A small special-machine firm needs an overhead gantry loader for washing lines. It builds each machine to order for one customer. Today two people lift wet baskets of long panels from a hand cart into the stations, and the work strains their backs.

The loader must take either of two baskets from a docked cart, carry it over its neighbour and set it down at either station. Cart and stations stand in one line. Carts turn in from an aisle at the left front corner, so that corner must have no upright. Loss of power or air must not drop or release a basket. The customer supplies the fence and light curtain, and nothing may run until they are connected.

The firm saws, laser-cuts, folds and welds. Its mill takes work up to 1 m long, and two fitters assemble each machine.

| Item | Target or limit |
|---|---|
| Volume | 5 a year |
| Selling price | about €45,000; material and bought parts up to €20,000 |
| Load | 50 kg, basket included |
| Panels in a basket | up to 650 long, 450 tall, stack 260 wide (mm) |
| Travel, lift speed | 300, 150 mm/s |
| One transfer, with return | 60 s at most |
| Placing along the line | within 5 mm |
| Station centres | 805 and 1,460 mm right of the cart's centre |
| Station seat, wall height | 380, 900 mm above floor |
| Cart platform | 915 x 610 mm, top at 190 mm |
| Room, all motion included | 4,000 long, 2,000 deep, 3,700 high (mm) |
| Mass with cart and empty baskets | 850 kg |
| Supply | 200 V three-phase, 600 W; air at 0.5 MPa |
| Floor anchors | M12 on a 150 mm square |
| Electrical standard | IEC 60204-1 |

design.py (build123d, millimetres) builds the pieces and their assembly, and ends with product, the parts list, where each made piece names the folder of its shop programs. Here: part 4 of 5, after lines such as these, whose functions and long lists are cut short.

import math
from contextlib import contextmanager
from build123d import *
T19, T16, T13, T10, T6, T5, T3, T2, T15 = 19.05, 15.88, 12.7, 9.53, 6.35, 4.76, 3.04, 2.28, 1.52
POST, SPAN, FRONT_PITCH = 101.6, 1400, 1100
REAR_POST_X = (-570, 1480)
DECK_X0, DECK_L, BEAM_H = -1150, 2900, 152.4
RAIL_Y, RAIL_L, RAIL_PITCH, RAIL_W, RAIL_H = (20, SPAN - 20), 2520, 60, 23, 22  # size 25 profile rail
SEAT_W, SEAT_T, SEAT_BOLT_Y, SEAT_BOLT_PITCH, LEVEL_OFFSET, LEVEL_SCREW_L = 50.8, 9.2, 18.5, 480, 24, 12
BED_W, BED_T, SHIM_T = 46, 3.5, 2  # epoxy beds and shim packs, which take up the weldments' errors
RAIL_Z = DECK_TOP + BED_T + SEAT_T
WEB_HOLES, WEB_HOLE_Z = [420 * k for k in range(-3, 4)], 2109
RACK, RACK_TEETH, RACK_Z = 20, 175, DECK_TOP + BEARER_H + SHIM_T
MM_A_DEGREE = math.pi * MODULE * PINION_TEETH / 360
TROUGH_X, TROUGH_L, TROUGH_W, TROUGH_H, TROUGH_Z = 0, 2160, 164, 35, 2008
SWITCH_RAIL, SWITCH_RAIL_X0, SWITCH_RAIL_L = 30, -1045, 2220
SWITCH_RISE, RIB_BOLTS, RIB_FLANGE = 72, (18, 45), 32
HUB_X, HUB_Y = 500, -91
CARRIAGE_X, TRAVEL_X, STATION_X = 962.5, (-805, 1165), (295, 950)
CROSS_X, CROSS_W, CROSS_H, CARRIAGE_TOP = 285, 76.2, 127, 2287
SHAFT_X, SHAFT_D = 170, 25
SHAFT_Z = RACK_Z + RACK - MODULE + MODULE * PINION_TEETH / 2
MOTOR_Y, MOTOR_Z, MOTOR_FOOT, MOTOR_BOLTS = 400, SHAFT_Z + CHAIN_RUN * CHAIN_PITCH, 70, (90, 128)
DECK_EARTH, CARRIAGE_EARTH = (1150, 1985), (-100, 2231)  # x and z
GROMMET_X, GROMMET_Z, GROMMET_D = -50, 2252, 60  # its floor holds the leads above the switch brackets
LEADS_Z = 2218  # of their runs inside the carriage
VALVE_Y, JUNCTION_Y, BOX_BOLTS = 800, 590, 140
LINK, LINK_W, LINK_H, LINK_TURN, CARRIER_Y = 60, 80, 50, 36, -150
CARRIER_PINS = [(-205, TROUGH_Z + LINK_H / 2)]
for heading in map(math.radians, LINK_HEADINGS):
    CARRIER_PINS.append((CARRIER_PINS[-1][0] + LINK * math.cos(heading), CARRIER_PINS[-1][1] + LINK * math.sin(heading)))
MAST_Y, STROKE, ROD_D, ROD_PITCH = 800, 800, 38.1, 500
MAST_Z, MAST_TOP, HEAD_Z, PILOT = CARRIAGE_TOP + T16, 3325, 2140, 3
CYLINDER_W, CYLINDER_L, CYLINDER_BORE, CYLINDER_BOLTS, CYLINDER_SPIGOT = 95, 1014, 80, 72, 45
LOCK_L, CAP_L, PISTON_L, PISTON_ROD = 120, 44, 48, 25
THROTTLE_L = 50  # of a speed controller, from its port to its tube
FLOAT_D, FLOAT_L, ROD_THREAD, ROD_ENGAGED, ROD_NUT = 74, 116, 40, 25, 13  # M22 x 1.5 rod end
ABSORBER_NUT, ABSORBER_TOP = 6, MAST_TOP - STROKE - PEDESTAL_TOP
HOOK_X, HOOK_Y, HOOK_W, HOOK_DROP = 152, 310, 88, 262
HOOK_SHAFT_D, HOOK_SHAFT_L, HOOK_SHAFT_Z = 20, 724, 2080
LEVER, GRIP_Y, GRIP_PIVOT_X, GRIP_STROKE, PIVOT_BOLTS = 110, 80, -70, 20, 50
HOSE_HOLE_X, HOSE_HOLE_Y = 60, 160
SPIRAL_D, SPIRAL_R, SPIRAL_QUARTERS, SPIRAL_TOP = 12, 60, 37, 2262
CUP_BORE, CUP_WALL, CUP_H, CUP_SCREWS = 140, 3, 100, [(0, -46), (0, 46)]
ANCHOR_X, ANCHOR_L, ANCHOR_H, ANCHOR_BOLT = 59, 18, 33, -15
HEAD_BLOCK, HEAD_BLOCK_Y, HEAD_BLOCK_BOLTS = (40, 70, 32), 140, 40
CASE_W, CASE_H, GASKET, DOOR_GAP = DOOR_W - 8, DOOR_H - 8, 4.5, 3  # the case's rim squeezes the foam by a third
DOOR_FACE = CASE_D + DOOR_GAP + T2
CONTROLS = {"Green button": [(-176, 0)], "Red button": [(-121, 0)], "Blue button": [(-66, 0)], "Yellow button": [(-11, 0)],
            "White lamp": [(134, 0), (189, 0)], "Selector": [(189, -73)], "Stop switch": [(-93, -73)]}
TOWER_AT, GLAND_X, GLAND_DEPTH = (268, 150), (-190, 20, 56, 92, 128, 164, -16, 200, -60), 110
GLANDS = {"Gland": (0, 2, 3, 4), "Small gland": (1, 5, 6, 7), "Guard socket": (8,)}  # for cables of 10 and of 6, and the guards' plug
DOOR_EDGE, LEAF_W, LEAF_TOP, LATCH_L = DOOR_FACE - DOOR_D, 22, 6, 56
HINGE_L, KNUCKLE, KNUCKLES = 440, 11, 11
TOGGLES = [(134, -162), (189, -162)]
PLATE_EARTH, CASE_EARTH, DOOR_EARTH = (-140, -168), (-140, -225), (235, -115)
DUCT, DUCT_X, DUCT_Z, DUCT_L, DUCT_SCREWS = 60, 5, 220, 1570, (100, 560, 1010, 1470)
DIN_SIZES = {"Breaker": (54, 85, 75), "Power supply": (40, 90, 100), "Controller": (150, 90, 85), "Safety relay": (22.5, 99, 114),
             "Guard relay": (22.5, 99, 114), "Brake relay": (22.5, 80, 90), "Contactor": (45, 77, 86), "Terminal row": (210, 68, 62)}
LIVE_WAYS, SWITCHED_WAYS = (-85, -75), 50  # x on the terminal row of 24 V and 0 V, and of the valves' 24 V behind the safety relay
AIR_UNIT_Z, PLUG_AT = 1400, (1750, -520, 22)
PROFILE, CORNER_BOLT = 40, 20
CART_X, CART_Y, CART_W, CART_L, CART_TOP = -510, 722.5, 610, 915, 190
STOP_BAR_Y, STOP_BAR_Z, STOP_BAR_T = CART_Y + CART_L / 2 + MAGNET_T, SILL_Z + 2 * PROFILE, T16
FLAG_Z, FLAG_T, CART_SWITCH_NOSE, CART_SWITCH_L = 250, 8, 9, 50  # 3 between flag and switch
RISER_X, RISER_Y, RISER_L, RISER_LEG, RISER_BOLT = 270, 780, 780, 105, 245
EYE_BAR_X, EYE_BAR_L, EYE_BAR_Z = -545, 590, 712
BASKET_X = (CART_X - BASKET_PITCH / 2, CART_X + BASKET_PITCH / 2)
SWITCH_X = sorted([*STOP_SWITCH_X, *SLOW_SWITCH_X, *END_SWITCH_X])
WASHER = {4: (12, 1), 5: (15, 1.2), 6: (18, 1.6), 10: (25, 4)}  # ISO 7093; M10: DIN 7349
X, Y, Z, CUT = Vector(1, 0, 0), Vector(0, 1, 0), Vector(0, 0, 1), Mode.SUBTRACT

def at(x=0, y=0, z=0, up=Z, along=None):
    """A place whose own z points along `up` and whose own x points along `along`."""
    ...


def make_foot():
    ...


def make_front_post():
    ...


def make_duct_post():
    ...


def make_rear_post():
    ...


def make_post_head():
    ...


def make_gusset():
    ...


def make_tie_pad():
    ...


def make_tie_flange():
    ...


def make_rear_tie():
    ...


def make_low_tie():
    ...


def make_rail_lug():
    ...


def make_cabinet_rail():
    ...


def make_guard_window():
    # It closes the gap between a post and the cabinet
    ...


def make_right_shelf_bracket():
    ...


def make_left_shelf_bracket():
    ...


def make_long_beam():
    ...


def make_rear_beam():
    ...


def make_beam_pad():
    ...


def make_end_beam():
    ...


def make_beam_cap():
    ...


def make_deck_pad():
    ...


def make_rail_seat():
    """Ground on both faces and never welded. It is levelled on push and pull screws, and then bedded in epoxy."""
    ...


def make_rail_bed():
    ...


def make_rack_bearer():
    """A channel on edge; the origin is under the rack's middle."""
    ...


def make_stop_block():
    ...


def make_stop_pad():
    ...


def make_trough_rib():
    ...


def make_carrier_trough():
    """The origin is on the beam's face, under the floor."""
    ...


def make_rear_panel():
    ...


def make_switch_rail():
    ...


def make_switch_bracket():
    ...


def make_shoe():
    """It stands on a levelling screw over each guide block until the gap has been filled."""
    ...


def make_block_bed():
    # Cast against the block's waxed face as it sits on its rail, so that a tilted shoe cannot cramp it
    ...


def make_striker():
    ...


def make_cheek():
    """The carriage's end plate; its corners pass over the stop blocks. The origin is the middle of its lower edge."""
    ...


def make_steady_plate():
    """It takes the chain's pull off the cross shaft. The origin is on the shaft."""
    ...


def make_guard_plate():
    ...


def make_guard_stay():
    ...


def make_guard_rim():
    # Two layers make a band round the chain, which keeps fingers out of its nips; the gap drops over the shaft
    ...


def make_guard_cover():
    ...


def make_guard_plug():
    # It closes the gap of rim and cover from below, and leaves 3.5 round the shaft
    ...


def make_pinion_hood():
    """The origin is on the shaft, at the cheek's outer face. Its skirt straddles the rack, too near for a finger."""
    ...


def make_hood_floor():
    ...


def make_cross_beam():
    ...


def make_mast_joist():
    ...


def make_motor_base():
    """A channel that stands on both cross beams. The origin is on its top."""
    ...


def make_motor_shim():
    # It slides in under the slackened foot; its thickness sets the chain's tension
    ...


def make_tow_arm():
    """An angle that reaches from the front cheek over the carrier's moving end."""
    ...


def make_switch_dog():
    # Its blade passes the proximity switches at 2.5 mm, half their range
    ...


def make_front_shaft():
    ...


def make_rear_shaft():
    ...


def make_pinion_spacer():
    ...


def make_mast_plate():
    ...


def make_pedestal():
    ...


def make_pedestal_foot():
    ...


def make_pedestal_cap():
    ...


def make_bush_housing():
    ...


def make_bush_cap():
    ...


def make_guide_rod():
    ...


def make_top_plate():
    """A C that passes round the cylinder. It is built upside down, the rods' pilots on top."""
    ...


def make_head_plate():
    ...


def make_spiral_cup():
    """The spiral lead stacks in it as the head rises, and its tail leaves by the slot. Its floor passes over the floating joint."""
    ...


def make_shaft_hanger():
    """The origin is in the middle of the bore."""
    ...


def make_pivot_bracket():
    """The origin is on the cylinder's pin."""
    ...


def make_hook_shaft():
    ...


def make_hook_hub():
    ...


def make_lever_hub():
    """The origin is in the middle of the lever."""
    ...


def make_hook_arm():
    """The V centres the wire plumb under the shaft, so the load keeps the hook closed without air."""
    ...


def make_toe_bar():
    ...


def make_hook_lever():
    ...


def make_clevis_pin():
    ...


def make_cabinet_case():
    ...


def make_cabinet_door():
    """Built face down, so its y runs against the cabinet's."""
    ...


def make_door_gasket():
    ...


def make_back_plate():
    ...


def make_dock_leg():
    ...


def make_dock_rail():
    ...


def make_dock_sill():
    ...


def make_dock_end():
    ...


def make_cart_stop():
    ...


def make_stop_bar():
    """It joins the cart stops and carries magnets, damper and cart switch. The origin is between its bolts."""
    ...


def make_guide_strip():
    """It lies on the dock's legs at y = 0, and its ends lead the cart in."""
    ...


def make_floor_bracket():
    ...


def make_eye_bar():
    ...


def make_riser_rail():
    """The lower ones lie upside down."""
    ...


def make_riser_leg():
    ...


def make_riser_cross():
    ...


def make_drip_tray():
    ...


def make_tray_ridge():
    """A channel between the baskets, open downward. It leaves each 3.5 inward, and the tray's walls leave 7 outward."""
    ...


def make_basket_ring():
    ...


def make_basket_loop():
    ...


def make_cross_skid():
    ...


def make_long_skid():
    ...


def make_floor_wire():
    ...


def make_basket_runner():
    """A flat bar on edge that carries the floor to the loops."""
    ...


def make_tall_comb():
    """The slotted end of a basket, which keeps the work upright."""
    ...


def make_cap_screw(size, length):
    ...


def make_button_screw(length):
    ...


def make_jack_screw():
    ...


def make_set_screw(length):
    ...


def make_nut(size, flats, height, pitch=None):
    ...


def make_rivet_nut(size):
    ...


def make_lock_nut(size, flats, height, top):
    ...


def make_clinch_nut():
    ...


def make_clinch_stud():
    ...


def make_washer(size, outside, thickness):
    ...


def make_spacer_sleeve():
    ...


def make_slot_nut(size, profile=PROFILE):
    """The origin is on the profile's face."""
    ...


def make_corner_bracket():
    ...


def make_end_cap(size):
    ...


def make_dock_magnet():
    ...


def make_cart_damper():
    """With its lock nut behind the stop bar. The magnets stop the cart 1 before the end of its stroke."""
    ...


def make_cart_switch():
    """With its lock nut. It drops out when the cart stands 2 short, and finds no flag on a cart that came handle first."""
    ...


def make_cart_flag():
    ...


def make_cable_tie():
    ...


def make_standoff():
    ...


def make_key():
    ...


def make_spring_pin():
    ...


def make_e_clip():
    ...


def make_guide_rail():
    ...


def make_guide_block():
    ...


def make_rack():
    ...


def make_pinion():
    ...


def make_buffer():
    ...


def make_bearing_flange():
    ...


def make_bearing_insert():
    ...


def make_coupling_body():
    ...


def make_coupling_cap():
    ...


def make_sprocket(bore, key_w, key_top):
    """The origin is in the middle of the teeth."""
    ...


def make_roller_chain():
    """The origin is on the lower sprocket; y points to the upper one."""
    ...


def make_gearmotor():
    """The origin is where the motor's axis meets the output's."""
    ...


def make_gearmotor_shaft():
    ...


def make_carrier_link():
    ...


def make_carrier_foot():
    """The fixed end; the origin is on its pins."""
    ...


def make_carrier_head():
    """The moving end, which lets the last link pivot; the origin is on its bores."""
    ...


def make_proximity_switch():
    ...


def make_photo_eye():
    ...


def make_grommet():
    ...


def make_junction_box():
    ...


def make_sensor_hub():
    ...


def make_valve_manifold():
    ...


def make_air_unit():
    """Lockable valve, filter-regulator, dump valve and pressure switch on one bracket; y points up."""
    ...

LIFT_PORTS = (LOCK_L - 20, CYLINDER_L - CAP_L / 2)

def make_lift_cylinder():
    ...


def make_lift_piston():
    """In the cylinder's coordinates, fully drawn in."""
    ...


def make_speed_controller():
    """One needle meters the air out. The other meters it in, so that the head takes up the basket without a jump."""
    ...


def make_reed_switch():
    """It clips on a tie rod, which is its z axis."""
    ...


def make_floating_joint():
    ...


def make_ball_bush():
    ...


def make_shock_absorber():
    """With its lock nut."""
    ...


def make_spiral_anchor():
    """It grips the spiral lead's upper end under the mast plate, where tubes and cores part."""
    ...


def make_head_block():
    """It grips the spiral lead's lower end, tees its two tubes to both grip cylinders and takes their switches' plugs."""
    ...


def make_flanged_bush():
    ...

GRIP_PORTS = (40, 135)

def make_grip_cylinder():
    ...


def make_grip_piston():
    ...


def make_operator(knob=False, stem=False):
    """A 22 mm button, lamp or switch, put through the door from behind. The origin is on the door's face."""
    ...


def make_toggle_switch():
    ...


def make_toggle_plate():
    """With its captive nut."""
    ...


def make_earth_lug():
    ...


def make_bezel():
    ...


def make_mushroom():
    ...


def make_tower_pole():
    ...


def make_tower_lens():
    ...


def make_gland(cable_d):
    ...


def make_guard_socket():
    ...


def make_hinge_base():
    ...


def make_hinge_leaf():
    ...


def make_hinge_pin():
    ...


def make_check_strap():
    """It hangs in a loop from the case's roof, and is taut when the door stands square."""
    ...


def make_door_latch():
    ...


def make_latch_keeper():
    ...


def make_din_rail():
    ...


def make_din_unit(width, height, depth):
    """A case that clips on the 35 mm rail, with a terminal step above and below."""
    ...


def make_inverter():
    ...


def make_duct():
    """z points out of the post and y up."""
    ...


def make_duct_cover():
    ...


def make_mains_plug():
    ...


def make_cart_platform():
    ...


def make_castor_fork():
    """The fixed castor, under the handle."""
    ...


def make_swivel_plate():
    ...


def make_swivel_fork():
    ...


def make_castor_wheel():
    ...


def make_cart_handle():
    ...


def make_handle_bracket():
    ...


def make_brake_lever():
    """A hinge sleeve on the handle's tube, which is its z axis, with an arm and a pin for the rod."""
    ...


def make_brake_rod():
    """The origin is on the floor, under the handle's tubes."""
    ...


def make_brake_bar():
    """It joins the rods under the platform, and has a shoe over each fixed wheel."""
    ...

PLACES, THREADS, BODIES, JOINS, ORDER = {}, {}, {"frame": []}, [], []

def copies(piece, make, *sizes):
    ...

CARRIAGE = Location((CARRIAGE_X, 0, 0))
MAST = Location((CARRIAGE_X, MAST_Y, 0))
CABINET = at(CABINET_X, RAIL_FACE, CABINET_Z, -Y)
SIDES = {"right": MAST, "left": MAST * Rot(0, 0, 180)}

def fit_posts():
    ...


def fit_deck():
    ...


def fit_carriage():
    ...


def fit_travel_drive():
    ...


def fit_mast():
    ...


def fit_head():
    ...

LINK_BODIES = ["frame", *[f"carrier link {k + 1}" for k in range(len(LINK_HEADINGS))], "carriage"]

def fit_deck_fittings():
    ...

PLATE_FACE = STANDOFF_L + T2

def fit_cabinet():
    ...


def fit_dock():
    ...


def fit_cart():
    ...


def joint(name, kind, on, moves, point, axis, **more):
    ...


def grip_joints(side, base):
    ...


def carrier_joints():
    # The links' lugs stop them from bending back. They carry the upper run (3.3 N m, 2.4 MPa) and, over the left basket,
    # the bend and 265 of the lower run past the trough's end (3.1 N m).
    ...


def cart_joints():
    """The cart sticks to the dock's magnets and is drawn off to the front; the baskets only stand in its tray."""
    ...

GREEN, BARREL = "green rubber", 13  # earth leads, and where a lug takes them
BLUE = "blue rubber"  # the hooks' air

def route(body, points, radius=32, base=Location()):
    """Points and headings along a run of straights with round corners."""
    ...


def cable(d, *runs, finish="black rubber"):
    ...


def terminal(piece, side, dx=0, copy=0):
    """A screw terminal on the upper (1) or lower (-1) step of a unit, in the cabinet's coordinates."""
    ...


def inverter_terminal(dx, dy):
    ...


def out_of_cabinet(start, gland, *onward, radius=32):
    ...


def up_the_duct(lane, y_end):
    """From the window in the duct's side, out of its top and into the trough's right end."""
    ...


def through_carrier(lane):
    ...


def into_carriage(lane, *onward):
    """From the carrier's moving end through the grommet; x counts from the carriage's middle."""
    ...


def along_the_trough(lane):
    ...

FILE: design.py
def trunk_cables():
    air_out, hub_end = (FRONT_PITCH - 65, 80, AIR_UNIT_Z - 39), (TROUGH_X + HUB_X + 60, HUB_Y, TROUGH_Z + 15)
    box_side, duct_x, front = CROSS_X - 32, FRONT_PITCH + DUCT_X, -POST / 2 - DUCT - 10
    return [
        cable(10, out_of_cabinet(terminal("Breaker", -1), 0, (430, -170, 1052), (680, -185, 1052), (790, -185, 1085), (duct_x - 40, front, 920),
                                 (duct_x - 40, front, 200), (duct_x, -200, 6), (1400, PLUG_AT[1], 6), (1650, *PLUG_AT[1:]), PLUG_AT, radius=60)),
        cable(6, out_of_cabinet(terminal("Terminal row", -1, 80), 5, (duct_x - 110, -90, 1012), (duct_x, -90, 1012), (duct_x, -90, 150),
                                (duct_x + 30, -170, 4), (duct_x + 170, -130, 60), (duct_x + 90, -120, 130), (duct_x + 60, -220, 4),
                                (1400, PLUG_AT[1] + 12, 4), (1650, PLUG_AT[1] + 6, PLUG_AT[2]), Vector(PLUG_AT) + Y * 6), finish="green rubber"),
        cable(10, out_of_cabinet(inverter_terminal(0, -50), 4, *up_the_duct(0, CARRIER_Y - 14), *along_the_trough(-1)), through_carrier(-1),
              into_carriage(-1, (48, 250, GROMMET_Z), (48, 250, MOTOR_Z), (48, MOTOR_Y - 88, MOTOR_Z))),
        cable(6, out_of_cabinet(terminal("Brake relay", -1, 6), 7, *up_the_duct(4, CARRIER_Y - 25), *along_the_trough(-1.75)), through_carrier(-1.75),
              into_carriage(-1.75, (62, 240, GROMMET_Z), (62, 240, MOTOR_Z), (62, MOTOR_Y - 88, MOTOR_Z))),
        cable(10, out_of_cabinet(terminal("Terminal row", -1, SWITCHED_WAYS), 3, *up_the_duct(1, CARRIER_Y), *along_the_trough(0)), through_carrier(0),
              into_carriage(0, (GROMMET_X, 140, LEADS_Z + 14), (80, 260, LEADS_Z + 14), (80, 380, LEADS_Z + 14), (115, 470, LEADS_Z + 14),
                            (115, JUNCTION_Y, LEADS_Z + 14), (115, JUNCTION_Y, CARRIAGE_TOP + 20),
                            (box_side, JUNCTION_Y, CARRIAGE_TOP + 20))),
        cable(10, route("frame", [air_out, (930, 80, air_out[2]), (930, 80, 1048), (930, -72, 1048), *up_the_duct(2, CARRIER_Y + 14)[1:], *along_the_trough(1)]),
              through_carrier(1), into_carriage(1, (GROMMET_X, 160, LEADS_Z - 14), (80, 260, LEADS_Z - 14), (80, 380, LEADS_Z - 14),
                                                (100, 470, LEADS_Z - 14), (100, VALVE_Y - 20, LEADS_Z - 14), (100, VALVE_Y - 20, CARRIAGE_TOP + 16),
                                                (box_side, VALVE_Y - 20, CARRIAGE_TOP + 16))),
        cable(10, out_of_cabinet(terminal("Terminal row", -1, 20), 2, *up_the_duct(3, HUB_Y - 20), (800, HUB_Y, hub_end[2]), hub_end)),
        cable(6, out_of_cabinet(terminal("Terminal row", -1, -10), 1, (900, -60, 1064), (900, 95, 1064), (900, 95, air_out[2] + 12),
                                (air_out[0], 95, air_out[2] + 12))),
    ]


def earth_leads():
    """From the earth terminals to back plate, case, door and deck, and on through the carrier to the carriage."""
    def inside(dx, end):
        start = terminal("Terminal row", -1, dx)
        return cable(4, route("frame", [start, (*start[:2], 90), (*end[:2], 90), end], 16, CABINET), finish=GREEN)
    deck, x, y = (DECK_EARTH[0], -POST / 2 - 5, DECK_EARTH[1] - BARREL), FRONT_PITCH + DUCT_X + 19, CARRIER_Y + 14 * 1.75
    lug = CARRIAGE_EARTH[0], RAIL_Y[0] - T10 / 2 - 5, CARRIAGE_EARTH[1] - BARREL
    return [
        inside(-70, (PLATE_EARTH[0], PLATE_EARTH[1] + BARREL, PLATE_FACE + 5)), inside(-60, (CASE_EARTH[0], CASE_EARTH[1] + BARREL, T2 + 5)),
        door_wire(20, terminal("Terminal row", 1, 80), (DOOR_EARTH[0], DOOR_EARTH[1] + BARREL, DOOR_FACE - T2 - 5), GREEN),
        cable(6, out_of_cabinet(terminal("Terminal row", -1, -35), 6, (x - 130, -72, 1018), (x, -72, 1018), (x, -72, 1800),
                                (deck[0], -112, 1840), (deck[0], -112, deck[2]), deck), finish=GREEN),
        cable(6, route("frame", [deck, (deck[0], -100, deck[2]), (deck[0] + 30, y, TROUGH_Z + 8), *along_the_trough(1.75)], 20), through_carrier(1.75),
              route("carriage", [(CARRIER_PINS[-1][0] + 40 - CARRIAGE_X, y, lug[2]), (lug[0], y, lug[2]), lug], base=CARRIAGE), finish=GREEN),
    ]


def door_wire(lane, start, end, finish="blue rubber"):
    """The loom runs down beside the hinge, so that it twists as the door opens."""
    x, z = CASE_W / 2 - 14 - 3.2 * (lane % 5), 140 + 3.2 * (lane // 5)
    return cable(3, route("frame", [start, (*start[:2], z), (x - 110, 175, z), (x, 175, z), (x, 155, z)], 12, CABINET),
                 route("door", [(x, 60, z), (x, 40, z), (end[0] + 25, 40, z), (*end[:2], z), end], 12, CABINET), finish=finish)


def cabinet_wires():
    def wire(d, a, b, finish):
        return cable(d, route("frame", [a, (*a[:2], 148), (*b[:2], 148), b], 16, CABINET), finish=finish)
    power = [(terminal("Breaker", 1, -12), terminal("Contactor", 1, -10)), (terminal("Contactor", -1), terminal("Contactor", -1, copy=1)),
             (terminal("Contactor", 1, -10, 1), inverter_terminal(-20, -30)), (terminal("Breaker", 1, 12), terminal("Power supply", 1)),
             (terminal("Contactor", 1, 0, 1), terminal("Brake relay", -1, -6))]
    control = [(terminal("Power supply", -1, -8), terminal("Controller", -1, -60)),  # its logic, inputs and lamp outputs only
               (terminal("Power supply", -1, 8), terminal("Safety relay", -1, -9)), (terminal("Power supply", -1), terminal("Guard relay", -1, -6)),
               (terminal("Controller", 1, 60), inverter_terminal(0, 40)), (terminal("Controller", -1, 60), terminal("Terminal row", 1, 65)),
               (inverter_terminal(-12, 40), terminal("Brake relay", 1)),
               *[(terminal("Power supply", -1, 14 * s), terminal("Terminal row", 1, x)) for s, x in zip((-1, 1), LIVE_WAYS)]]
    safety = [*[(terminal("Safety relay", -1, 3.5 * k - 5.5), terminal("Contactor", 1, 14, k)) for k in (0, 1)],  # contactor coils
              (terminal("Safety relay", -1, 2), terminal("Terminal row", 1, SWITCHED_WAYS)),  # the only feed of the valves and the dump valve
              (terminal("Terminal row", 1, SWITCHED_WAYS + 5), terminal("Controller", -1, 70)),  # on to the common of the valve outputs
              (terminal("Safety relay", -1, 5.5), inverter_terminal(12, 40)),  # safe torque off
              (terminal("Safety relay", 1, -9), terminal("Controller", 1, 70)),  # stop signal
              (terminal("Contactor", -1, 16), terminal("Contactor", -1, -16, 1)),  # reset loop, through both mirror contacts
              (terminal("Contactor", -1, 16, 1), terminal("Safety relay", -1, 9)),
              *[(terminal("Guard relay", 1, -dx), terminal("Safety relay", 1, dx)) for dx in (5.5, 9)]]  # in series with the stop switch
    guard, socket = terminal("Guard relay", -1, 6), GLAND_X[GLANDS["Guard socket"][0]]
    guards = route("frame", [guard, (*guard[:2], 158), (socket, -165, 150), (socket, -205, GLAND_DEPTH), (socket, 10 - CASE_H / 2, GLAND_DEPTH)], 20, CABINET)
    loom = []
    door = [(piece, *spot, DOOR_FACE - 48) for piece, spots in CONTROLS.items() for spot in spots] + [("Toggle", *spot, DOOR_FACE - 30) for spot in TOGGLES]
    for k, (piece, x, y, z) in enumerate(door):
        ends = terminal("Controller", -1, 10 * k - 45), terminal("Terminal row", 1, 10 * k - 55)
        if piece == "Stop switch":
            ends = terminal("Safety relay", 1, -5.5), terminal("Safety relay", 1, -2)
        if piece == "Blue button":  # reset
            ends = terminal("Safety relay", 1, 2), terminal("Contactor", -1, -16)
        loom += [door_wire(2 * k + n, end, (x, y + 9 - 18 * n, z)) for n, end in enumerate(ends)]
    lamp = terminal("Controller", 1, 30)
    tower = route("frame", [lamp, (*lamp[:2], TOWER_AT[1]), (TOWER_AT[0], 200, TOWER_AT[1]), (TOWER_AT[0], CASE_H / 2 - 12, TOWER_AT[1])], 16, CABINET)
    return [*[wire(5, a, b, "black rubber") for a, b in power], *[wire(3, a, b, "blue rubber") for a, b in control],
            *[wire(3, a, b, "yellow rubber") for a, b in safety], cable(6, guards, finish="yellow rubber"), *loom, cable(4, tower)]

def sensor_leads():
    def socket(k):
        x, y = TROUGH_X + HUB_X + 14 * (k // 2) - 49, HUB_Y + (-7, 7)[k % 2]
        return [(x, y, TROUGH_Z + 26), (x, y, 2070 + 3 * (k // 2))]
    leads = []
    for k, x in enumerate(SWITCH_X, 1):
        y, z = socket(k)[1][1:]
        leads.append(cable(3, route("frame", [*socket(k), (x + 20, y, z), (x + 20, -96, 2132), (x + 20, -66, 2132), (x, -66, 2150),
                                              (x, -66, WEB_HOLE_Z + SWITCH_RISE - 14)], 10)))
    tail = SPAN - POST / 2 - T6 + 35
    eyes = [*[(x, tail, EYE_BAR_Z) for x in BASKET_X], (CART_X - RISER_X, STOP_BAR_Y + CART_SWITCH_L - CART_SWITCH_NOSE, FLAG_Z)]
    for n, (k, (x, y, z)) in enumerate(zip((0, 14, 15), eyes)):
        left, back, post, up = DECK_X0 - 10, SPAN + POST / 2 + 10, REAR_POST_X[0] - POST / 2 - 6 - 4 * n, 4 * n
        leads.append(cable(4, route("frame", [*socket(k), (-1030, HUB_Y - 7, 2075 + up), (-1065, -62, 2025 + up), (-1100, -61, 2018 + up),
                                              (left, -61, 2000 + up), (left, back, 1995 + up), (-780, back, 1995 + up), (-780, back, 1830),
                                              (post, SPAN + 40, 1720), (post, SPAN + 40, 900), (post, back, 850), (x, back, 790), (x, back, z), (x, y, z)], 21)))
    return leads


def carriage_lines():
    """Hoses and leads on the carriage, from the mast's axis."""
    valve, top, box_y, port_y = CROSS_X - 55, CARRIAGE_TOP + 45, JUNCTION_Y - MAST_Y, -CYLINDER_W / 2 - 17
    low, high = (MAST_Z + z for z in LIFT_PORTS)
    lines = [cable(10, route("carriage", [(valve, -42, top), (150, -42, top), (110, port_y, low), (THROTTLE_L, port_y, low)], base=MAST)),
             cable(10, route("carriage", [(valve, -30, top + 10), (170, -30, top + 10), (75, port_y - 20, 2560), (0, port_y, 2700),
                                          (0, port_y, high - THROTTLE_L)], base=MAST)),
             cable(6, route("carriage", [(valve, 0, top), (CYLINDER_W / 2, 0, top)], base=MAST))]
    for k, z in enumerate((0, STROKE)):
        z, y = MAST_Z + LOCK_L + 26 + z, box_y + 30 + 8 * k
        lines.append(cable(3, route("carriage", [(CROSS_X - 32, y, top), (120, y, top), (60 + 4 * k, -48, top + 30), (60 + 4 * k, -48, z), (44, -48, z)], 10, MAST)))
    anchor = Vector(ANCHOR_X + ANCHOR_L / 2, -SPIRAL_R, SPIRAL_TOP)
    for k, dz in enumerate((3, -3)):  # the spiral lead's two tubes go on to the hook valve, and its cores to the junction box
        x, y, z = 150 + 12 * k, 30 + 12 * k, SPIRAL_TOP + dz
        lines.append(cable(4, route("carriage", [anchor + (0, 2, dz), (x, anchor.Y + 2, z), (x, y, z), (x, y, top), (valve, y, top)], 20, MAST), finish=BLUE))
    lines.append(cable(5, route("carriage", [anchor - Y * 3, (195, anchor.Y - 3, SPIRAL_TOP), (195, anchor.Y - 3, top - 15), (195, box_y + 48, top - 15),
                                             (CROSS_X - 32, box_y + 48, top - 15)], 20, MAST)))
    return lines


def head_lines():
    """One self-retracting spiral lead, with two 4 mm tubes and six cores in its jacket, hangs round the piston rod.
    It is gripped at both ends. Of its 3490 the stroke draws out 910, which closes its radius by 2."""
    floor, deep, over = HEAD_Z + CUP_WALL + SPIRAL_D / 2, HOOK_SHAFT_Z - LEVER, HEAD_Z + 22
    coil = []
    for n in range(1, SPIRAL_QUARTERS):
        out = (-Y).rotate(Axis.Z, -90 * n)
        point = Vector(CARRIAGE_X, MAST_Y, SPIRAL_TOP + (floor - SPIRAL_TOP) * n / SPIRAL_QUARTERS) + out * SPIRAL_R
        coil.append(["carriage" if 2 * n < SPIRAL_QUARTERS else "head", list(point), list(out.cross(Z))])
    lines = [cable(SPIRAL_D, route("carriage", [(ANCHOR_X + ANCHOR_L / 2, -SPIRAL_R, SPIRAL_TOP), (0, -SPIRAL_R, SPIRAL_TOP)], base=MAST), coil,
                   route("head", [(-SPIRAL_R, 0, floor), (-SPIRAL_R, HEAD_BLOCK_Y - HEAD_BLOCK[1] / 2 - 12, floor)], base=MAST), finish=BLUE)]
    for s, base in zip((1, -1), SIDES.values()):
        for lane, d in enumerate((6, 6, 4)):
            start, y = (HEAD_BLOCK[0] / 2 + 6 - s * SPIRAL_R, s * (HEAD_BLOCK_Y + 12 * (lane - 1)), over), HOSE_HOLE_Y + 10 * (lane - 1)
            way = [(0, start[1], over), (25, y, over)] if s > 0 else [(108 + 8 * lane, start[1], over), (108 + 8 * lane, y, over)]
            if d == 6:
                port = GRIP_PIVOT_X + GRIP_PORTS[lane]
                tail = [(port, HOSE_HOLE_Y, deep + 50), (port, HOSE_HOLE_Y, deep), (port, GRIP_Y + 35, deep)]
            else:
                tail = [(20, GRIP_Y, deep + 70), (20, GRIP_Y, deep + 27)]
            lines.append(cable(d, route("head", [start, *way, (HOSE_HOLE_X, y, over), (HOSE_HOLE_X, y, HEAD_Z - 50), *tail], 20, base),
                               finish=BLUE if d == 6 else "black rubber"))
    return lines


# ---------------------------------------------------------------- parts list

STEEL, SHEET, STAINLESS, ALLOY, EXTRUDED = "mild steel S235", "steel DC01", "stainless steel 304", "aluminium 6061-T6", "aluminium 6063-T6"
CREAM, LIGHT_GREY, ZINC, BLACKENED = "#e6e3cf paint", "#d5d7d6 paint", "zinc steel", "blackened steel"


def made(material, finish, *names):
    return {name: {"folder": name.lower().replace(" ", "_"), "material": material, "finish": finish} for name in names}


def bought(unit, *parts):
    """The parts of one bought unit: name, material, finish and grams of each."""
    return {name: {"bought": unit, "material": material, "finish": finish, "grams": grams, **({"threads": THREADS[name]} if THREADS[name] else {})}
            for name, material, finish, grams in parts}


if __name__ == "__main__":
    for fit in (fit_posts, fit_deck, fit_carriage, fit_travel_drive, fit_mast, fit_head, fit_deck_fittings, fit_cabinet, fit_dock, fit_cart):
        fit()

    assembly = Compound(children=[
        *copies("Foot", make_foot),  # Foot
        *copies("Front post", make_front_post),  # Front post
        *copies("Post head", make_post_head),  # Post head
        *copies("Gusset", make_gusset),  # Gusset
        *copies("Tie pad", make_tie_pad),  # Tie pad
        *copies("Rail lug", make_rail_lug),  # Rail lug
        *copies("Duct post", make_duct_post),  # Duct post
        *copies("Rear post", make_rear_post),  # Rear post
        *copies("Rear tie", make_rear_tie),  # Rear tie
        *copies("Tie flange", make_tie_flange),  # Tie flange
        *copies("Rivet nut M8", make_rivet_nut, 8),  # Rivet nut M8
        *copies("Rivet nut M6", make_rivet_nut, 6),  # Rivet nut M6
        *copies("Rivet nut M4", make_rivet_nut, 4),  # Rivet nut M4
        *copies("Rivet nut M5", make_rivet_nut, 5),  # Rivet nut M5
        *copies("Cabinet rail", make_cabinet_rail),  # Cabinet rail
        *copies("Low tie", make_low_tie),  # Low tie
        *copies("Slot nut M6", make_slot_nut, 6),  # Slot nut M6
        *copies("Corner bracket", make_corner_bracket),  # Corner bracket
        *copies("Long beam", make_long_beam),  # Long beam
        *copies("Rear beam", make_rear_beam),  # Rear beam
        *copies("Beam pad", make_beam_pad),  # Beam pad
        *copies("End beam", make_end_beam),  # End beam
        *copies("Beam cap", make_beam_cap),  # Beam cap
        *copies("Deck pad", make_deck_pad),  # Deck pad
        *copies("Rail seat", make_rail_seat),  # Rail seat
        *copies("Rail bed", make_rail_bed),  # Rail bed
        *copies("Levelling screw", make_set_screw, LEVEL_SCREW_L),  # Levelling screw
        *copies("Seat screw", make_button_screw, 25),  # Seat screw
        *copies("Stop pad", make_stop_pad),  # Stop pad
        *copies("Stop block", make_stop_block),  # Stop block
        *copies("Rack bearer", make_rack_bearer),  # Rack bearer
        *copies("Trough rib", make_trough_rib),  # Trough rib
        *copies("Nut M10", make_nut, 10, 16, 8.4),  # Nut M10
        *copies("Jack screw", make_jack_screw),  # Jack screw
        *copies("Guide rail", make_guide_rail),  # Guide rail
        *copies("Guide block", make_guide_block),  # Guide block
        *copies("Buffer", make_buffer),  # Buffer
        *copies("Rack", make_rack),  # Rack
        *copies("Rack shim", make_washer, 5, RACK, SHIM_T),  # Rack shim
        *copies("Cross beam", make_cross_beam),  # Cross beam
        *copies("Mast joist", make_mast_joist),  # Mast joist
        *copies("Cheek", make_cheek),  # Cheek
        *copies("Hood floor", make_hood_floor),  # Hood floor
        *copies("Shoe", make_shoe),  # Shoe
        *copies("Striker", make_striker),  # Striker
        *copies("Block bed", make_block_bed),  # Block bed
        *copies("Motor base", make_motor_base),  # Motor base
        *copies("Steady plate", make_steady_plate),  # Steady plate
        *copies("Guard stay", make_guard_stay),  # Guard stay
        *copies("Guard plate", make_guard_plate),  # Guard plate
        *copies("Clinch nut", make_clinch_nut),  # Clinch nut
        *copies("Tow arm", make_tow_arm),  # Tow arm
        *copies("Switch dog", make_switch_dog),  # Switch dog
        *copies("Grommet", make_grommet),  # Grommet
        *copies("Earth lug", make_earth_lug),  # Earth lug
        *copies("Bearing flange", make_bearing_flange),  # Bearing flange
        *copies("Bearing insert", make_bearing_insert),  # Bearing insert
        *copies("Washer M10", make_washer, 10, *WASHER[10]),  # Washer M10
        *copies("Shaft sprocket", make_sprocket, SHAFT_D, 8, SHAFT_D / 2 + 3),  # Shaft sprocket
        *copies("Coupling body", make_coupling_body),  # Coupling body
        *copies("Coupling cap", make_coupling_cap),  # Coupling cap
        *copies("Pinion spacer", make_pinion_spacer),  # Pinion spacer
        *copies("Front shaft", make_front_shaft),  # Front shaft
        *copies("Rear shaft", make_rear_shaft),  # Rear shaft
        *copies("Key", make_key),  # Key
        *copies("Set screw", make_set_screw, 8),  # Set screw
        *copies("Pinion", make_pinion),  # Pinion
        *copies("Motor shim", make_motor_shim),  # Motor shim
        *copies("Gearmotor", make_gearmotor),  # Gearmotor
        *copies("Gearmotor shaft", make_gearmotor_shaft),  # Gearmotor shaft
        *copies("Lock nut M8", make_lock_nut, 8, 13, 6.8, 9.2),  # Lock nut M8
        *copies("Motor sprocket", make_sprocket, 22, 6, 13.5),  # Motor sprocket
        *copies("Roller chain", make_roller_chain),  # Roller chain
        *copies("Guard rim", make_guard_rim),  # Guard rim
        *copies("Guard cover", make_guard_cover),  # Guard cover
        *copies("Guard plug", make_guard_plug),  # Guard plug
        *copies("Washer M4", make_washer, 4, *WASHER[4]),  # Washer M4
        *copies("Pinion hood", make_pinion_hood),  # Pinion hood
        *copies("Mast plate", make_mast_plate),  # Mast plate
        *copies("Mast shim", make_washer, 10, 30, SHIM_T),  # Mast shim
        *copies("Pedestal foot", make_pedestal_foot),  # Pedestal foot
        *copies("Pedestal", make_pedestal),  # Pedestal
        *copies("Pedestal cap", make_pedestal_cap),  # Pedestal cap
        *copies("Shock absorber", make_shock_absorber),  # Shock absorber
        *copies("Stop collar", make_nut, 20, 27, ABSORBER_TOP - ABSORBER_NUT, 1.5),  # Stop collar
        *copies("Spiral anchor", make_spiral_anchor),  # Spiral anchor
        *copies("Bush housing", make_bush_housing),  # Bush housing
        *copies("Ball bush", make_ball_bush),  # Ball bush
        *copies("Bush cap", make_bush_cap),  # Bush cap
        *copies("Lift cylinder", make_lift_cylinder),  # Lift cylinder
        *copies("Lift piston", make_lift_piston),  # Lift piston
        *copies("Speed controller", make_speed_controller),  # Speed controller
        *copies("Reed switch", make_reed_switch),  # Reed switch
        *copies("Rod nut", make_nut, 22, 32, ROD_NUT, 1.5),  # Rod nut
        *copies("Floating joint", make_floating_joint),  # Floating joint
        *copies("Top plate", make_top_plate),  # Top plate
        *copies("Guide rod", make_guide_rod),  # Guide rod
        *copies("Head plate", make_head_plate),  # Head plate
        *copies("Spiral cup", make_spiral_cup),  # Spiral cup
        *copies("Washer M5", make_washer, 5, *WASHER[5]),  # Washer M5
        *copies("Head block", make_head_block),  # Head block
        *copies("Hook shaft", make_hook_shaft),  # Hook shaft
        *copies("Lever hub", make_lever_hub),  # Lever hub
        *copies("Hook lever", make_hook_lever),  # Hook lever
        *copies("Shaft hanger", make_shaft_hanger),  # Shaft hanger
        *copies("Flanged bush", make_flanged_bush),  # Flanged bush
        *copies("Hook hub", make_hook_hub),  # Hook hub
        *copies("Hook arm", make_hook_arm),  # Hook arm
        *copies("Toe bar", make_toe_bar),  # Toe bar
        *copies("Spring pin", make_spring_pin),  # Spring pin
        *copies("Pivot bracket", make_pivot_bracket),  # Pivot bracket
        *copies("Grip cylinder", make_grip_cylinder),  # Grip cylinder
        *copies("Grip piston", make_grip_piston),  # Grip piston
        *copies("Clevis pin", make_clevis_pin),  # Clevis pin
        *copies("E clip", make_e_clip),  # E clip
        *copies("Nut M22", make_nut, 22, 32, 22, 1.5),  # Nut M22
        *copies("Carrier trough", make_carrier_trough),  # Carrier trough
        *copies("Lock nut M5", make_lock_nut, 5, 8, 4.7, 6.2),  # Lock nut M5
        *copies("Sensor hub", make_sensor_hub),  # Sensor hub
        *copies("Switch rail", make_switch_rail),  # Switch rail
        *copies("Slot nut M5", make_slot_nut, 5, SWITCH_RAIL),  # Slot nut M5
        *copies("End cap 30", make_end_cap, SWITCH_RAIL),  # End cap 30
        *copies("Switch bracket", make_switch_bracket),  # Switch bracket
        *copies("Proximity switch", make_proximity_switch),  # Proximity switch
        *copies("Cable tie", make_cable_tie),  # Cable tie
        *copies("Rear panel", make_rear_panel),  # Rear panel
        *copies("Valve manifold", make_valve_manifold),  # Valve manifold
        *copies("Junction box", make_junction_box),  # Junction box
        *copies("Carrier foot", make_carrier_foot),  # Carrier foot
        *copies("Carrier head", make_carrier_head),  # Carrier head
        *copies("Carrier link", make_carrier_link),  # Carrier link
        *copies("Left shelf bracket", make_left_shelf_bracket),  # Left shelf bracket
        *copies("Right shelf bracket", make_right_shelf_bracket),  # Right shelf bracket
        *copies("Cabinet case", make_cabinet_case),  # Cabinet case
        *copies("Door latch", make_door_latch),  # Door latch
        *copies("Hinge base", make_hinge_base),  # Hinge base
        *copies("Strap stud", make_clinch_stud),  # Strap stud
        *copies("Standoff", make_standoff),  # Standoff
        *copies("Earth stud", make_clinch_stud),  # Earth stud
        *copies("Nut M5", make_nut, 5, 8, 4.7),  # Nut M5
        *copies("Back plate", make_back_plate),  # Back plate
        *copies("DIN rail", make_din_rail),  # DIN rail
        *copies("Breaker", make_din_unit, *DIN_SIZES["Breaker"]),  # Breaker
        *copies("Power supply", make_din_unit, *DIN_SIZES["Power supply"]),  # Power supply
        *copies("Controller", make_din_unit, *DIN_SIZES["Controller"]),  # Controller
        *copies("Safety relay", make_din_unit, *DIN_SIZES["Safety relay"]),  # Safety relay
        *copies("Guard relay", make_din_unit, *DIN_SIZES["Guard relay"]),  # Guard relay
        *copies("Brake relay", make_din_unit, *DIN_SIZES["Brake relay"]),  # Brake relay
        *copies("Contactor", make_din_unit, *DIN_SIZES["Contactor"]),  # Contactor
        *copies("Terminal row", make_din_unit, *DIN_SIZES["Terminal row"]),  # Terminal row
        *copies("Inverter", make_inverter),  # Inverter
        *copies("Gland", make_gland, 10),  # Gland
        *copies("Small gland", make_gland, 6),  # Small gland
        *copies("Guard socket", make_guard_socket),  # Guard socket
        *copies("Lock nut M20", make_nut, 20, 26, 6, 1.5),  # Lock nut M20
        *copies("Tower pole", make_tower_pole),  # Tower pole
        *copies("Green lens", make_tower_lens),  # Green lens
        *copies("Amber lens", make_tower_lens),  # Amber lens
        *copies("Red lens", make_tower_lens),  # Red lens
        *copies("Cabinet door", make_cabinet_door),  # Cabinet door
        *copies("Latch keeper", make_latch_keeper),  # Latch keeper
        *copies("Hinge leaf", make_hinge_leaf),  # Hinge leaf
        *copies("Door gasket", make_door_gasket),  # Door gasket
        *copies("Green button", make_operator),  # Green button
        *copies("Red button", make_operator),  # Red button
        *copies("Blue button", make_operator),  # Blue button
        *copies("Yellow button", make_operator),  # Yellow button
        *copies("White lamp", make_operator),  # White lamp
        *copies("Selector", make_operator, True),  # Selector
        *copies("Stop switch", make_operator, False, True),  # Stop switch
        *copies("Bezel", make_bezel),  # Bezel
        *copies("Toggle switch", make_toggle_switch),  # Toggle switch
        *copies("Toggle plate", make_toggle_plate),  # Toggle plate
        *copies("Mushroom", make_mushroom),  # Mushroom
        *copies("Hinge pin", make_hinge_pin),  # Hinge pin
        *copies("Check strap", make_check_strap),  # Check strap
        *copies("Guard window", make_guard_window),  # Guard window
        *copies("Washer M6", make_washer, 6, *WASHER[6]),  # Washer M6
        *copies("Button screw", make_button_screw, 12),  # Button screw
        *copies("Duct", make_duct),  # Duct
        *copies("Duct cover", make_duct_cover),  # Duct cover
        *copies("Air unit", make_air_unit),  # Air unit
        *copies("Dock leg", make_dock_leg),  # Dock leg
        *copies("Dock rail", make_dock_rail),  # Dock rail
        *copies("End cap 40", make_end_cap, PROFILE),  # End cap 40
        *copies("Guide strip", make_guide_strip),  # Guide strip
        *copies("Spacer sleeve", make_spacer_sleeve),  # Spacer sleeve
        *copies("Floor bracket", make_floor_bracket),  # Floor bracket
        *copies("Dock sill", make_dock_sill),  # Dock sill
        *copies("Dock end", make_dock_end),  # Dock end
        *copies("Cart stop", make_cart_stop),  # Cart stop
        *copies("Dock magnet", make_dock_magnet),  # Dock magnet
        *copies("Stop bar", make_stop_bar),  # Stop bar
        *copies("Cart damper", make_cart_damper),  # Cart damper
        *copies("Cart switch", make_cart_switch),  # Cart switch
        *copies("Cart flag", make_cart_flag),  # Cart flag
        *copies("Photo eye", make_photo_eye),  # Photo eye
        *copies("Eye bar", make_eye_bar),  # Eye bar
        *copies("Cart platform", make_cart_platform),  # Cart platform
        *copies("Castor fork", make_castor_fork),  # Castor fork
        *copies("Swivel plate", make_swivel_plate),  # Swivel plate
        *copies("Swivel fork", make_swivel_fork),  # Swivel fork
        *copies("Castor wheel", make_castor_wheel),  # Castor wheel
        *copies("Handle bracket", make_handle_bracket),  # Handle bracket
        *copies("Cart handle", make_cart_handle),  # Cart handle
        *copies("Brake rod", make_brake_rod),  # Brake rod
        *copies("Brake lever", make_brake_lever),  # Brake lever
        *copies("Brake bar", make_brake_bar),  # Brake bar
        *copies("Riser leg", make_riser_leg),  # Riser leg
        *copies("Riser rail", make_riser_rail),  # Riser rail
        *copies("Riser cross", make_riser_cross),  # Riser cross
        *copies("Drip tray", make_drip_tray),  # Drip tray
        *copies("Tray ridge", make_tray_ridge),  # Tray ridge
        *copies("Sealing washer", make_washer, 6, 11, 1),  # Sealing washer
        *copies("Basket loop", make_basket_loop),  # Basket loop
        *copies("Basket ring", make_basket_ring),  # Basket ring
        *copies("Basket runner", make_basket_runner),  # Basket runner
        *copies("Floor wire", make_floor_wire),  # Floor wire
        *copies("Long skid", make_long_skid),  # Long skid
        *copies("Cross skid", make_cross_skid),  # Cross skid
        *copies("Tall comb", make_tall_comb),  # Tall comb
        *copies("Mains plug", make_mains_plug),  # Mains plug
        *copies("Screw M3x10", make_cap_screw, 3, 10),  # Screw M3x10
        *copies("Screw M4x6", make_cap_screw, 4, 6),  # Screw M4x6
        *copies("Screw M4x8", make_cap_screw, 4, 8),  # Screw M4x8
        *copies("Screw M4x10", make_cap_screw, 4, 10),  # Screw M4x10
        *copies("Screw M4x12", make_cap_screw, 4, 12),  # Screw M4x12
        *copies("Screw M4x45", make_cap_screw, 4, 45),  # Screw M4x45
        *copies("Screw M5x8", make_cap_screw, 5, 8),  # Screw M5x8
        *copies("Screw M5x10", make_cap_screw, 5, 10),  # Screw M5x10
        *copies("Screw M5x12", make_cap_screw, 5, 12),  # Screw M5x12
        *copies("Screw M5x16", make_cap_screw, 5, 16),  # Screw M5x16
        *copies("Screw M5x30", make_cap_screw, 5, 30),  # Screw M5x30
        *copies("Screw M6x10", make_cap_screw, 6, 10),  # Screw M6x10
        *copies("Screw M6x12", make_cap_screw, 6, 12),  # Screw M6x12
        *copies("Screw M6x16", make_cap_screw, 6, 16),  # Screw M6x16
        *copies("Screw M6x20", make_cap_screw, 6, 20),  # Screw M6x20
        *copies("Screw M6x30", make_cap_screw, 6, 30),  # Screw M6x30
        *copies("Screw M6x35", make_cap_screw, 6, 35),  # Screw M6x35
        *copies("Screw M6x40", make_cap_screw, 6, 40),  # Screw M6x40
        *copies("Screw M8x16", make_cap_screw, 8, 16),  # Screw M8x16
        *copies("Screw M8x25", make_cap_screw, 8, 25),  # Screw M8x25
        *copies("Screw M8x30", make_cap_screw, 8, 30),  # Screw M8x30
        *copies("Screw M8x35", make_cap_screw, 8, 35),  # Screw M8x35
        *copies("Screw M8x45", make_cap_screw, 8, 45),  # Screw M8x45
        *copies("Screw M10x20", make_cap_screw, 10, 20),  # Screw M10x20
        *copies("Screw M10x30", make_cap_screw, 10, 30),  # Screw M10x30
        *copies("Screw M10x40", make_cap_screw, 10, 40),  # Screw M10x40
        *copies("Screw M12x25", make_cap_screw, 12, 25),  # Screw M12x25
        *copies("Screw M16x35", make_cap_screw, 16, 35),  # Screw M16x35
        *copies("Screw M16x40", make_cap_screw, 16, 40),  # Screw M16x40
    ])

    PICKS = [x - CARRIAGE_X for x in BASKET_X]  # travel over the baskets
    TRAVEL = [x - CARRIAGE_X for x in TRAVEL_X]

    product = {
        "name": "Overhead gantry basket loader",
        "yearly": 5,
        "pieces": {
            **made(STEEL, CREAM, "Foot", "Front post", "Duct post", "Rear post", "Post head", "Gusset", "Tie pad", "Tie flange", "Rear tie",
                   "Rail lug", "Cabinet rail", "Long beam", "Rear beam", "End beam", "Beam cap", "Beam pad", "Deck pad", "Rack bearer",
                   "Stop pad", "Stop block", "Trough rib", "Carrier trough", "Rear panel", "Shoe", "Striker", "Cheek", "Cross beam",
                   "Mast joist", "Motor base", "Tow arm", "Steady plate", "Guard stay", "Guard plate", "Hood floor", "Mast plate",
                   "Pedestal foot", "Pedestal", "Pedestal cap", "Top plate"),
            **made(STEEL, ZINC, "Left shelf bracket", "Right shelf bracket", "Switch dog", "Bush cap", "Pivot bracket", "Floor bracket",
                   "Eye bar", "Stop bar", "Back plate", "Motor shim"),
            **made(STEEL, "steel", "Rail seat"),
            **made(STEEL, BLACKENED, "Pinion spacer"),
            **made(STEEL, "white paint", "Switch bracket"),
            **made(SHEET, LIGHT_GREY, "Cabinet case", "Cabinet door"),
            **made("steel C45", BLACKENED, "Front shaft", "Rear shaft"),
            **made("hardened shaft steel", "chrome", "Guide rod"),
            **made(ALLOY, "aluminium", "Bush housing", "Head plate", "Shaft hanger"),
            **made(EXTRUDED, "aluminium", "Low tie", "Switch rail", "Dock leg", "Dock rail", "Dock sill", "Dock end", "Cart stop",
                   "Riser rail", "Riser leg", "Riser cross"),
            **made(STAINLESS, "stainless steel", "Hook shaft", "Hook hub", "Lever hub", "Hook arm", "Toe bar", "Hook lever", "Drip tray",
                   "Tray ridge", "Basket ring", "Basket loop", "Basket runner", "Floor wire", "Long skid", "Cross skid", "Tall comb"),
            **made("acetal (POM)", "#22307a plastic", "Guide strip"),
            **made("acetal (POM)", "black plastic", "Guard rim"),
            **made("phosphor bronze", "bronze", "Clevis pin"),
            **made("PETG", "black plastic", "Pinion hood", "Guard plug", "Spiral cup"),
            **made("PC", "clear", "Guard window", "Guard cover"),
            **made("foam", "black foam", "Door gasket"),
            **{name: {"bought": "ISO4762 " + name.split()[1]} for name in PLACES if name.startswith("Screw M")},
            "Button screw": {"bought": "ISO7380 M6x12", "finish": "stainless steel"},
            "Jack screw": {"bought": "ISO4017 M10x30", "finish": BLACKENED},
            "Set screw": {"bought": "ISO4026 M6x8"},
            "Levelling screw": {"bought": "ISO4026 M6x12"},
            "Seat screw": {"bought": "ISO7380 M6x25"},
            "Nut M5": {"bought": "ISO4032 M5"},
            "Lock nut M5": {"bought": "ISO7040 M5"},
            "Lock nut M8": {"bought": "ISO7040 M8"},
            "Clinch nut": {"bought": "CLINCH M4"},
            "Earth stud": {"bought": "STUD M5x10"},
            "Strap stud": {"bought": "STUD M5x10"},
            "Nut M10": {"bought": "ISO4032 M10"},
            "Standoff": {"bought": "STANDOFF M5x15"},
            "E clip": {"bought": "DIN6799 8"},
            **bought("self-locking nut M22x1.5", ("Nut M22", STEEL, ZINC, 85)),
            **bought("rod end jam nut M22x1.5", ("Rod nut", STEEL, ZINC, 52)),
            **bought("laminated peel shim washer 5 x 20 x 2", ("Rack shim", STAINLESS, "stainless steel", 4.6)),
            **bought("laminated peel shim washer 10 x 30 x 2", ("Mast shim", STAINLESS, "stainless steel", 10)),
            **bought("epoxy chocking resin, poured", ("Rail bed", "resin", "grey plastic", 640)),
            **bought("steel-filled epoxy resin, injected", ("Block bed", "resin", "grey plastic", 20)),
            **bought("large washer ISO 7093 M4", ("Washer M4", STEEL, ZINC, 0.8)),
            **bought("large washer ISO 7093 M5", ("Washer M5", STEEL, ZINC, 1.5)),
            **bought("large washer ISO 7093 M6", ("Washer M6", STEEL, ZINC, 3)),
            **bought("thick washer DIN 7349 M10", ("Washer M10", STEEL, ZINC, 13)),
            **{name: piece for size, grams in ((4, 1), (5, 2), (6, 3), (8, 6))
               for name, piece in bought(f"blind rivet nut M{size}, knurled, flush head", (f"Rivet nut M{size}", STEEL, ZINC, grams)).items()},
            **bought("bonded sealing washer M6, stainless", ("Sealing washer", STAINLESS, "stainless steel", 0.45)),
            **bought("flanged spacer sleeve 8 x 6.2 x 21", ("Spacer sleeve", STEEL, ZINC, 3)),
            **bought("earth lug M5 with toothed lock washer", ("Earth lug", "copper", "nickel", 3)),
            **bought("toggle switch 24 V with guard plate, jog", ("Toggle switch", "PA6", "nickel", 25), ("Toggle plate", STAINLESS, "stainless steel", 10)),
            **bought("lock nut M20x1.5", ("Lock nut M20", "PA6", "black plastic", 3)),
            **bought("T-slot nut M6, slot 8", ("Slot nut M6", STEEL, ZINC, 14)),
            **bought("T-slot nut M5, slot 6", ("Slot nut M5", STEEL, ZINC, 6)),
            **bought("die-cast corner bracket 40", ("Corner bracket", "aluminium A380", "#6f757c paint", 55)),
            **bought("profile end cap 40 x 40", ("End cap 40", "PA6", "grey plastic", 6)),
            **bought("profile end cap 30 x 30", ("End cap 30", "PA6", "black plastic", 3)),
            **bought("steel-cased pot magnet 32 with M8 stud, 60 N on painted sheet", ("Dock magnet", STEEL, "nickel", 60)),
            **bought("shock absorber M14x1.5, stroke 12, 20 J, return spring 16 N", ("Cart damper", "steel C45", BLACKENED, 80)),
            **bought("inductive proximity switch M18, 24 V, 5 mm range", ("Cart switch", "brass CW617N", "nickel", 70)),
            **bought("steel rest pad 25 x 8 with M6 stud", ("Cart flag", STEEL, ZINC, 33)),
            **bought("cable tie on adhesive base 20 x 20", ("Cable tie", "PA6", "white plastic", 2)),
            **bought("two-piece rigid clamp coupling 25 x 45 x 75, keyless, 300 N m",
                     ("Coupling body", "steel C45", BLACKENED, 285), ("Coupling cap", "steel C45", BLACKENED, 260)),
            **bought("parallel key DIN 6885 A 8x7x28", ("Key", "steel C45", "steel", 12)),
            **bought("spring pin ISO 8752 6x36, stainless", ("Spring pin", STAINLESS, "stainless steel", 5)),
            **bought("profile rail linear guide size 25, 2520 long, two sealed blocks",
                     ("Guide rail", "bearing steel 100Cr6", "steel", 8050), ("Guide block", "bearing steel 100Cr6", "steel", 510)),
            **bought("stock rack and pinion set, module 2: racks 20 x 20 cut to length, pinions of 30 teeth, bore 25 with keyway",
                     ("Rack", "steel C45", BLACKENED, 3050), ("Pinion", "steel C45", BLACKENED, 560)),
            **bought("urethane buffer 30 x 30 with M8 stud", ("Buffer", "TPU", "#8a6a2a plastic", 35)),
            **bought("flanged ball bearing unit UCFL205",
                     ("Bearing flange", "cast iron", "#39424a paint", 420), ("Bearing insert", "bearing steel 100Cr6", "steel", 200)),
            **bought("sprocket 40B24, bore 25 with keyway", ("Shaft sprocket", "steel C45", BLACKENED, 800)),
            **bought("sprocket 40B24, bore 22 with keyway", ("Motor sprocket", "steel C45", BLACKENED, 820)),
            **bought("roller chain ANSI 40, 68 links", ("Roller chain", "steel C45", BLACKENED, 550)),
            **bought("right-angle gear motor 200 V 400 W, three-phase, 15:1, spring brake",
                     ("Gearmotor", "aluminium A380", "#8494a8 paint", 11500), ("Gearmotor shaft", "steel C45", "steel", 1400)),
            **bought("cable carrier chain, pitch 60, 80 x 50, R 97, self-supporting, ends with strain relief", ("Carrier link", "PA6-GF30", "black plastic", 75),
                     ("Carrier foot", "PA6-GF30", "black plastic", 95), ("Carrier head", "PA6-GF30", "black plastic", 105)),
            **bought("inductive proximity switch 24 V, 5 mm range", ("Proximity switch", "PBT-GF30", "black plastic", 45)),
            **bought("diffuse photoelectric sensor M18, 24 V", ("Photo eye", "PBT-GF30", "black plastic", 40)),
            **bought("rubber grommet 60", ("Grommet", "rubber", "black rubber", 14)),
            **bought("junction box with 16 terminals and glands, 24 V", ("Junction box", "ABS", "grey plastic", 260)),
            **bought("sensor distribution box, 16 x M8, 24 V", ("Sensor hub", "PBT-GF30", "black plastic", 160)),
            **bought("solenoid valve manifold 24 V 3 W, 5/3 with pilot checks and regulator, 3/2 spring return, 5/2 detented",
                     ("Valve manifold", ALLOY, "aluminium", 1050)),
            **bought("air service unit 3/8: lockable valve, filter-regulator, soft-start solenoid dump valve 24 V 2 W, pressure switch",
                     ("Air unit", "aluminium A380", LIGHT_GREY, 1200)),
            **bought("air cylinder, bore 80, stroke 800, cushioned, with spring rod lock",
                     ("Lift cylinder", ALLOY, "aluminium", 7800), ("Lift piston", "steel C45", "chrome", 4600)),
            **bought("dual speed controller G3/8, meter-in and meter-out, 10 mm tube", ("Speed controller", "brass CW617N", "nickel", 100)),
            **bought("magnetic cylinder switch 24 V with tie-rod clip", ("Reed switch", "PBT-GF30", "black plastic", 25)),
            **bought("floating joint M22x1.5", ("Floating joint", "steel C45", BLACKENED, 1500)),
            **bought("linear ball bearing bush 1 1/2 inch, sealed", ("Ball bush", "bearing steel 100Cr6", "steel", 670)),
            **bought("shock absorber M20x1.5", ("Shock absorber", "steel C45", BLACKENED, 200)),
            **bought("stop collar M20x1.5", ("Stop collar", "steel C45", BLACKENED, 47)),
            **bought("cable clamp block for 12 mm", ("Spiral anchor", ALLOY, "aluminium", 43)),
            **bought("distribution block: two air tees, two sensor sockets 24 V, gland", ("Head block", ALLOY, "aluminium", 180)),
            **bought("sintered bronze flanged bush 20 x 26 x 28", ("Flanged bush", "sintered bronze", "bronze", 50)),
            **bought("air cylinder, bore 32, stroke 20, with clevis, rod fork and switches",
                     ("Grip cylinder", ALLOY, "aluminium", 330), ("Grip piston", "steel C45", "chrome", 230)),
            **bought("push button 22 mm 24 V, start", ("Green button", "PC", "#0f6b4a plastic", 45)),
            **bought("push button 22 mm 24 V, stop", ("Red button", "PC", "#9c2027 plastic", 45)),
            **bought("push button 22 mm 24 V, reset", ("Blue button", "PC", "#1c4f9c plastic", 45)),
            **bought("push button 22 mm 24 V, home", ("Yellow button", "PC", "#c9c05a plastic", 45)),
            **bought("pilot lamp 22 mm 24 V 0.5 W", ("White lamp", "PC", "white plastic", 35)),
            **bought("selector switch 22 mm 24 V", ("Selector", "PC", "black plastic", 50)),
            **bought("emergency stop switch 22 mm 24 V, two break contacts", ("Stop switch", "PC", "black plastic", 60)),
            **bought("mushroom head 40", ("Mushroom", "PC", "#d8342c plastic", 14)),
            **bought("front ring M22x1", ("Bezel", "PA6", "black plastic", 4)),
            **bought("signal tower 40 mm 24 V 3 W, three LED tiers", ("Tower pole", "ABS", "white plastic", 120),
                     ("Green lens", "PC", "#138a68 plastic", 35), ("Amber lens", "PC", "#e08a14 plastic", 35), ("Red lens", "PC", "#b3202a plastic", 35)),
            **bought("cable gland M20x1.5", ("Gland", "PA6", "black plastic", 10)),
            **bought("cable gland M20x1.5 with reducing seal", ("Small gland", "PA6", "black plastic", 11)),
            **bought("panel socket M12, 8 poles, 24 V, M20x1.5 thread", ("Guard socket", "brass CW617N", "nickel", 40)),
            **bought("weld-on continuous hinge 440", ("Hinge base", STEEL, LIGHT_GREY, 545),
                     ("Hinge leaf", STEEL, LIGHT_GREY, 235), ("Hinge pin", STAINLESS, "stainless steel", 70)),
            **bought("weld-on draw latch 56, over centre, with key lock, 500 N", ("Door latch", STEEL, "#8b8b92 paint", 75), ("Latch keeper", STEEL, "#8b8b92 paint", 40)),
            **bought("webbing check strap 20 x 820 with eyelets, 2 kN", ("Check strap", "fabric", "black fabric", 15)),
            **bought("DIN rail 35 x 7.5, 360 long", ("DIN rail", STEEL, ZINC, 125)),
            **bought("circuit breaker, three poles, 200 V 10 A", ("Breaker", "PA6", "white plastic", 360)),
            **bought("power supply 200 V to 24 V 60 W", ("Power supply", "PC", "grey plastic", 330)),
            **bought("programmable controller 24 V, 36 inputs, 24 outputs", ("Controller", "PC", "dark grey plastic", 700)),
            **bought("safety relay 24 V, two channels, monitored reset, four safety contacts, signal output", ("Safety relay", "PC", "yellow plastic", 200)),
            **bought("safety relay 24 V, two channels, for gate switch and light curtain", ("Guard relay", "PC", "yellow plastic", 200)),
            **bought("brake rectifier 200 V 1 A with DC-side relay, coil 24 V", ("Brake relay", "PC", "grey plastic", 110)),
            **bought("contactor 200 V 9 A, coil 24 V, mirror contact", ("Contactor", "PA6", "grey plastic", 340)),
            **bought("terminal block row, two levels, 60 ways and 6 earth terminals", ("Terminal row", "PA6", "grey plastic", 560)),
            **bought("inverter 200 V 400 W, 3 A, with brake signal and safe torque off", ("Inverter", "PC", "dark grey plastic", 800)),
            **bought("slotted wiring duct 60 x 60", ("Duct", "PVC", "#7d849a plastic", 620)),
            **bought("wiring duct cover 60", ("Duct cover", "PVC", "#7d849a plastic", 250)),
            **bought("mains plug 200 V 20 A, three poles and earth", ("Mains plug", "PA6", "black plastic", 130)),
            **bought("platform hand cart 915 x 610, 300 kg, with hand brake", ("Cart platform", SHEET, "#22307a paint", 9500),
                     ("Castor fork", STEEL, ZINC, 650), ("Castor wheel", "PA6", "#23232b plastic", 600), ("Handle bracket", STEEL, ZINC, 450),
                     ("Swivel plate", STEEL, ZINC, 400), ("Swivel fork", STEEL, ZINC, 450), ("Cart handle", STEEL, "#41454f paint", 2900),
                     ("Brake lever", STEEL, ZINC, 110), ("Brake rod", STEEL, ZINC, 270), ("Brake bar", STEEL, ZINC, 560)),
        },
        "bodies": BODIES,
        "joins": JOINS,

        "joints": [
            joint("travel", "slide", "frame", "carriage", (CARRIAGE_X, RAIL_Y[0], RAIL_Z + RAIL_H / 2), X, range=TRAVEL),
            joint("lift", "slide", "carriage", "head", (CARRIAGE_X, MAST_Y, MAST_Z), Z, range=[-STROKE, 0]),
            *[j for side, base in SIDES.items() for j in grip_joints(side, base)],
            joint("cross shaft", "hinge", "carriage", "cross shaft", (CARRIAGE_X + SHAFT_X, SPAN / 2, SHAFT_Z), Y),
            joint("motor shaft", "hinge", "carriage", "motor shaft", (CARRIAGE_X + SHAFT_X, MOTOR_Y, MOTOR_Z), Y),
            *cart_joints(),
            joint("door", "hinge", "frame", "door", (CABINET * at(CASE_W / 2 + KNUCKLE, 0, DOOR_EDGE)).position, Z,
                  range=[0, 90], holds_by=["Door latch-1", "Latch keeper-1"]),  # the latch's lever is thrown first
            *carrier_joints(),
        ],
        "stops": [
            {"joint": "travel", "at": TRAVEL[0], "between": ["Striker-1", "Buffer-1"]},
            {"joint": "travel", "at": TRAVEL[1], "between": ["Striker-2", "Buffer-3"]},
            {"joint": "lift", "at": -STROKE, "between": ["Top plate-1", "Stop collar-1"]},
            {"joint": "lift", "at": 0, "between": ["Lift piston-1", "Lift cylinder-1"]},
            {"joint": "door", "at": 0, "between": ["Latch keeper-1", "Door latch-1"]},
        ],
        "slings": [["Check strap-1", "frame", "door"]],
        "loops": [
            *[{"between": [f"{side} piston", f"{side} hooks"], "at": list((base * at(HOOK_X, GRIP_Y, HOOK_SHAFT_Z - LEVER)).position), "axis": [0, 1, 0]}
              for side, base in SIDES.items()],
            {"between": LINK_BODIES[-2:], "at": [CARRIER_PINS[-1][0], CARRIER_Y, CARRIER_PINS[-1][1]], "axis": [0, 1, 0]},
        ],
        "couples": [
            # Both pinions mesh, over all four racks. They are separate stock gears, listed as one set
            {"follows": "cross shaft", "drive": "travel", "ratio": 1 / MM_A_DEGREE, "between": ["Pinion-1", "Rack-3"], "unit": True},
            {"follows": "motor shaft", "drive": "cross shaft", "between": ["Motor sprocket-1", "Shaft sprocket-1"], "belt": "Roller chain-1"},
        ],
        "drives": [
            # 400 W at 1430 rpm through 15:1 at 80% gives 32 N m and 95 rpm: 1060 N and 300 mm/s on the 60 mm pinions
            {"joint": "travel", "by": ["Gearmotor-1", "Gearmotor shaft-1"], "rated": 1000, "peak": 1500, "speed": 300, "brake": True},
            # air at 0.5 MPa on the rod side; the grip cylinders' peak is their push
            {"joint": "lift", "by": ["Lift cylinder-1", "Lift piston-1"], "rated": 2260, "peak": 2260, "speed": 150, "brake": True},
            *[{"joint": f"{side} grip", "by": [f"Grip cylinder-{k}", f"Grip piston-{k}"], "rated": 345, "peak": 400, "speed": 50}
              for k, side in enumerate(SIDES, 1)],
        ],
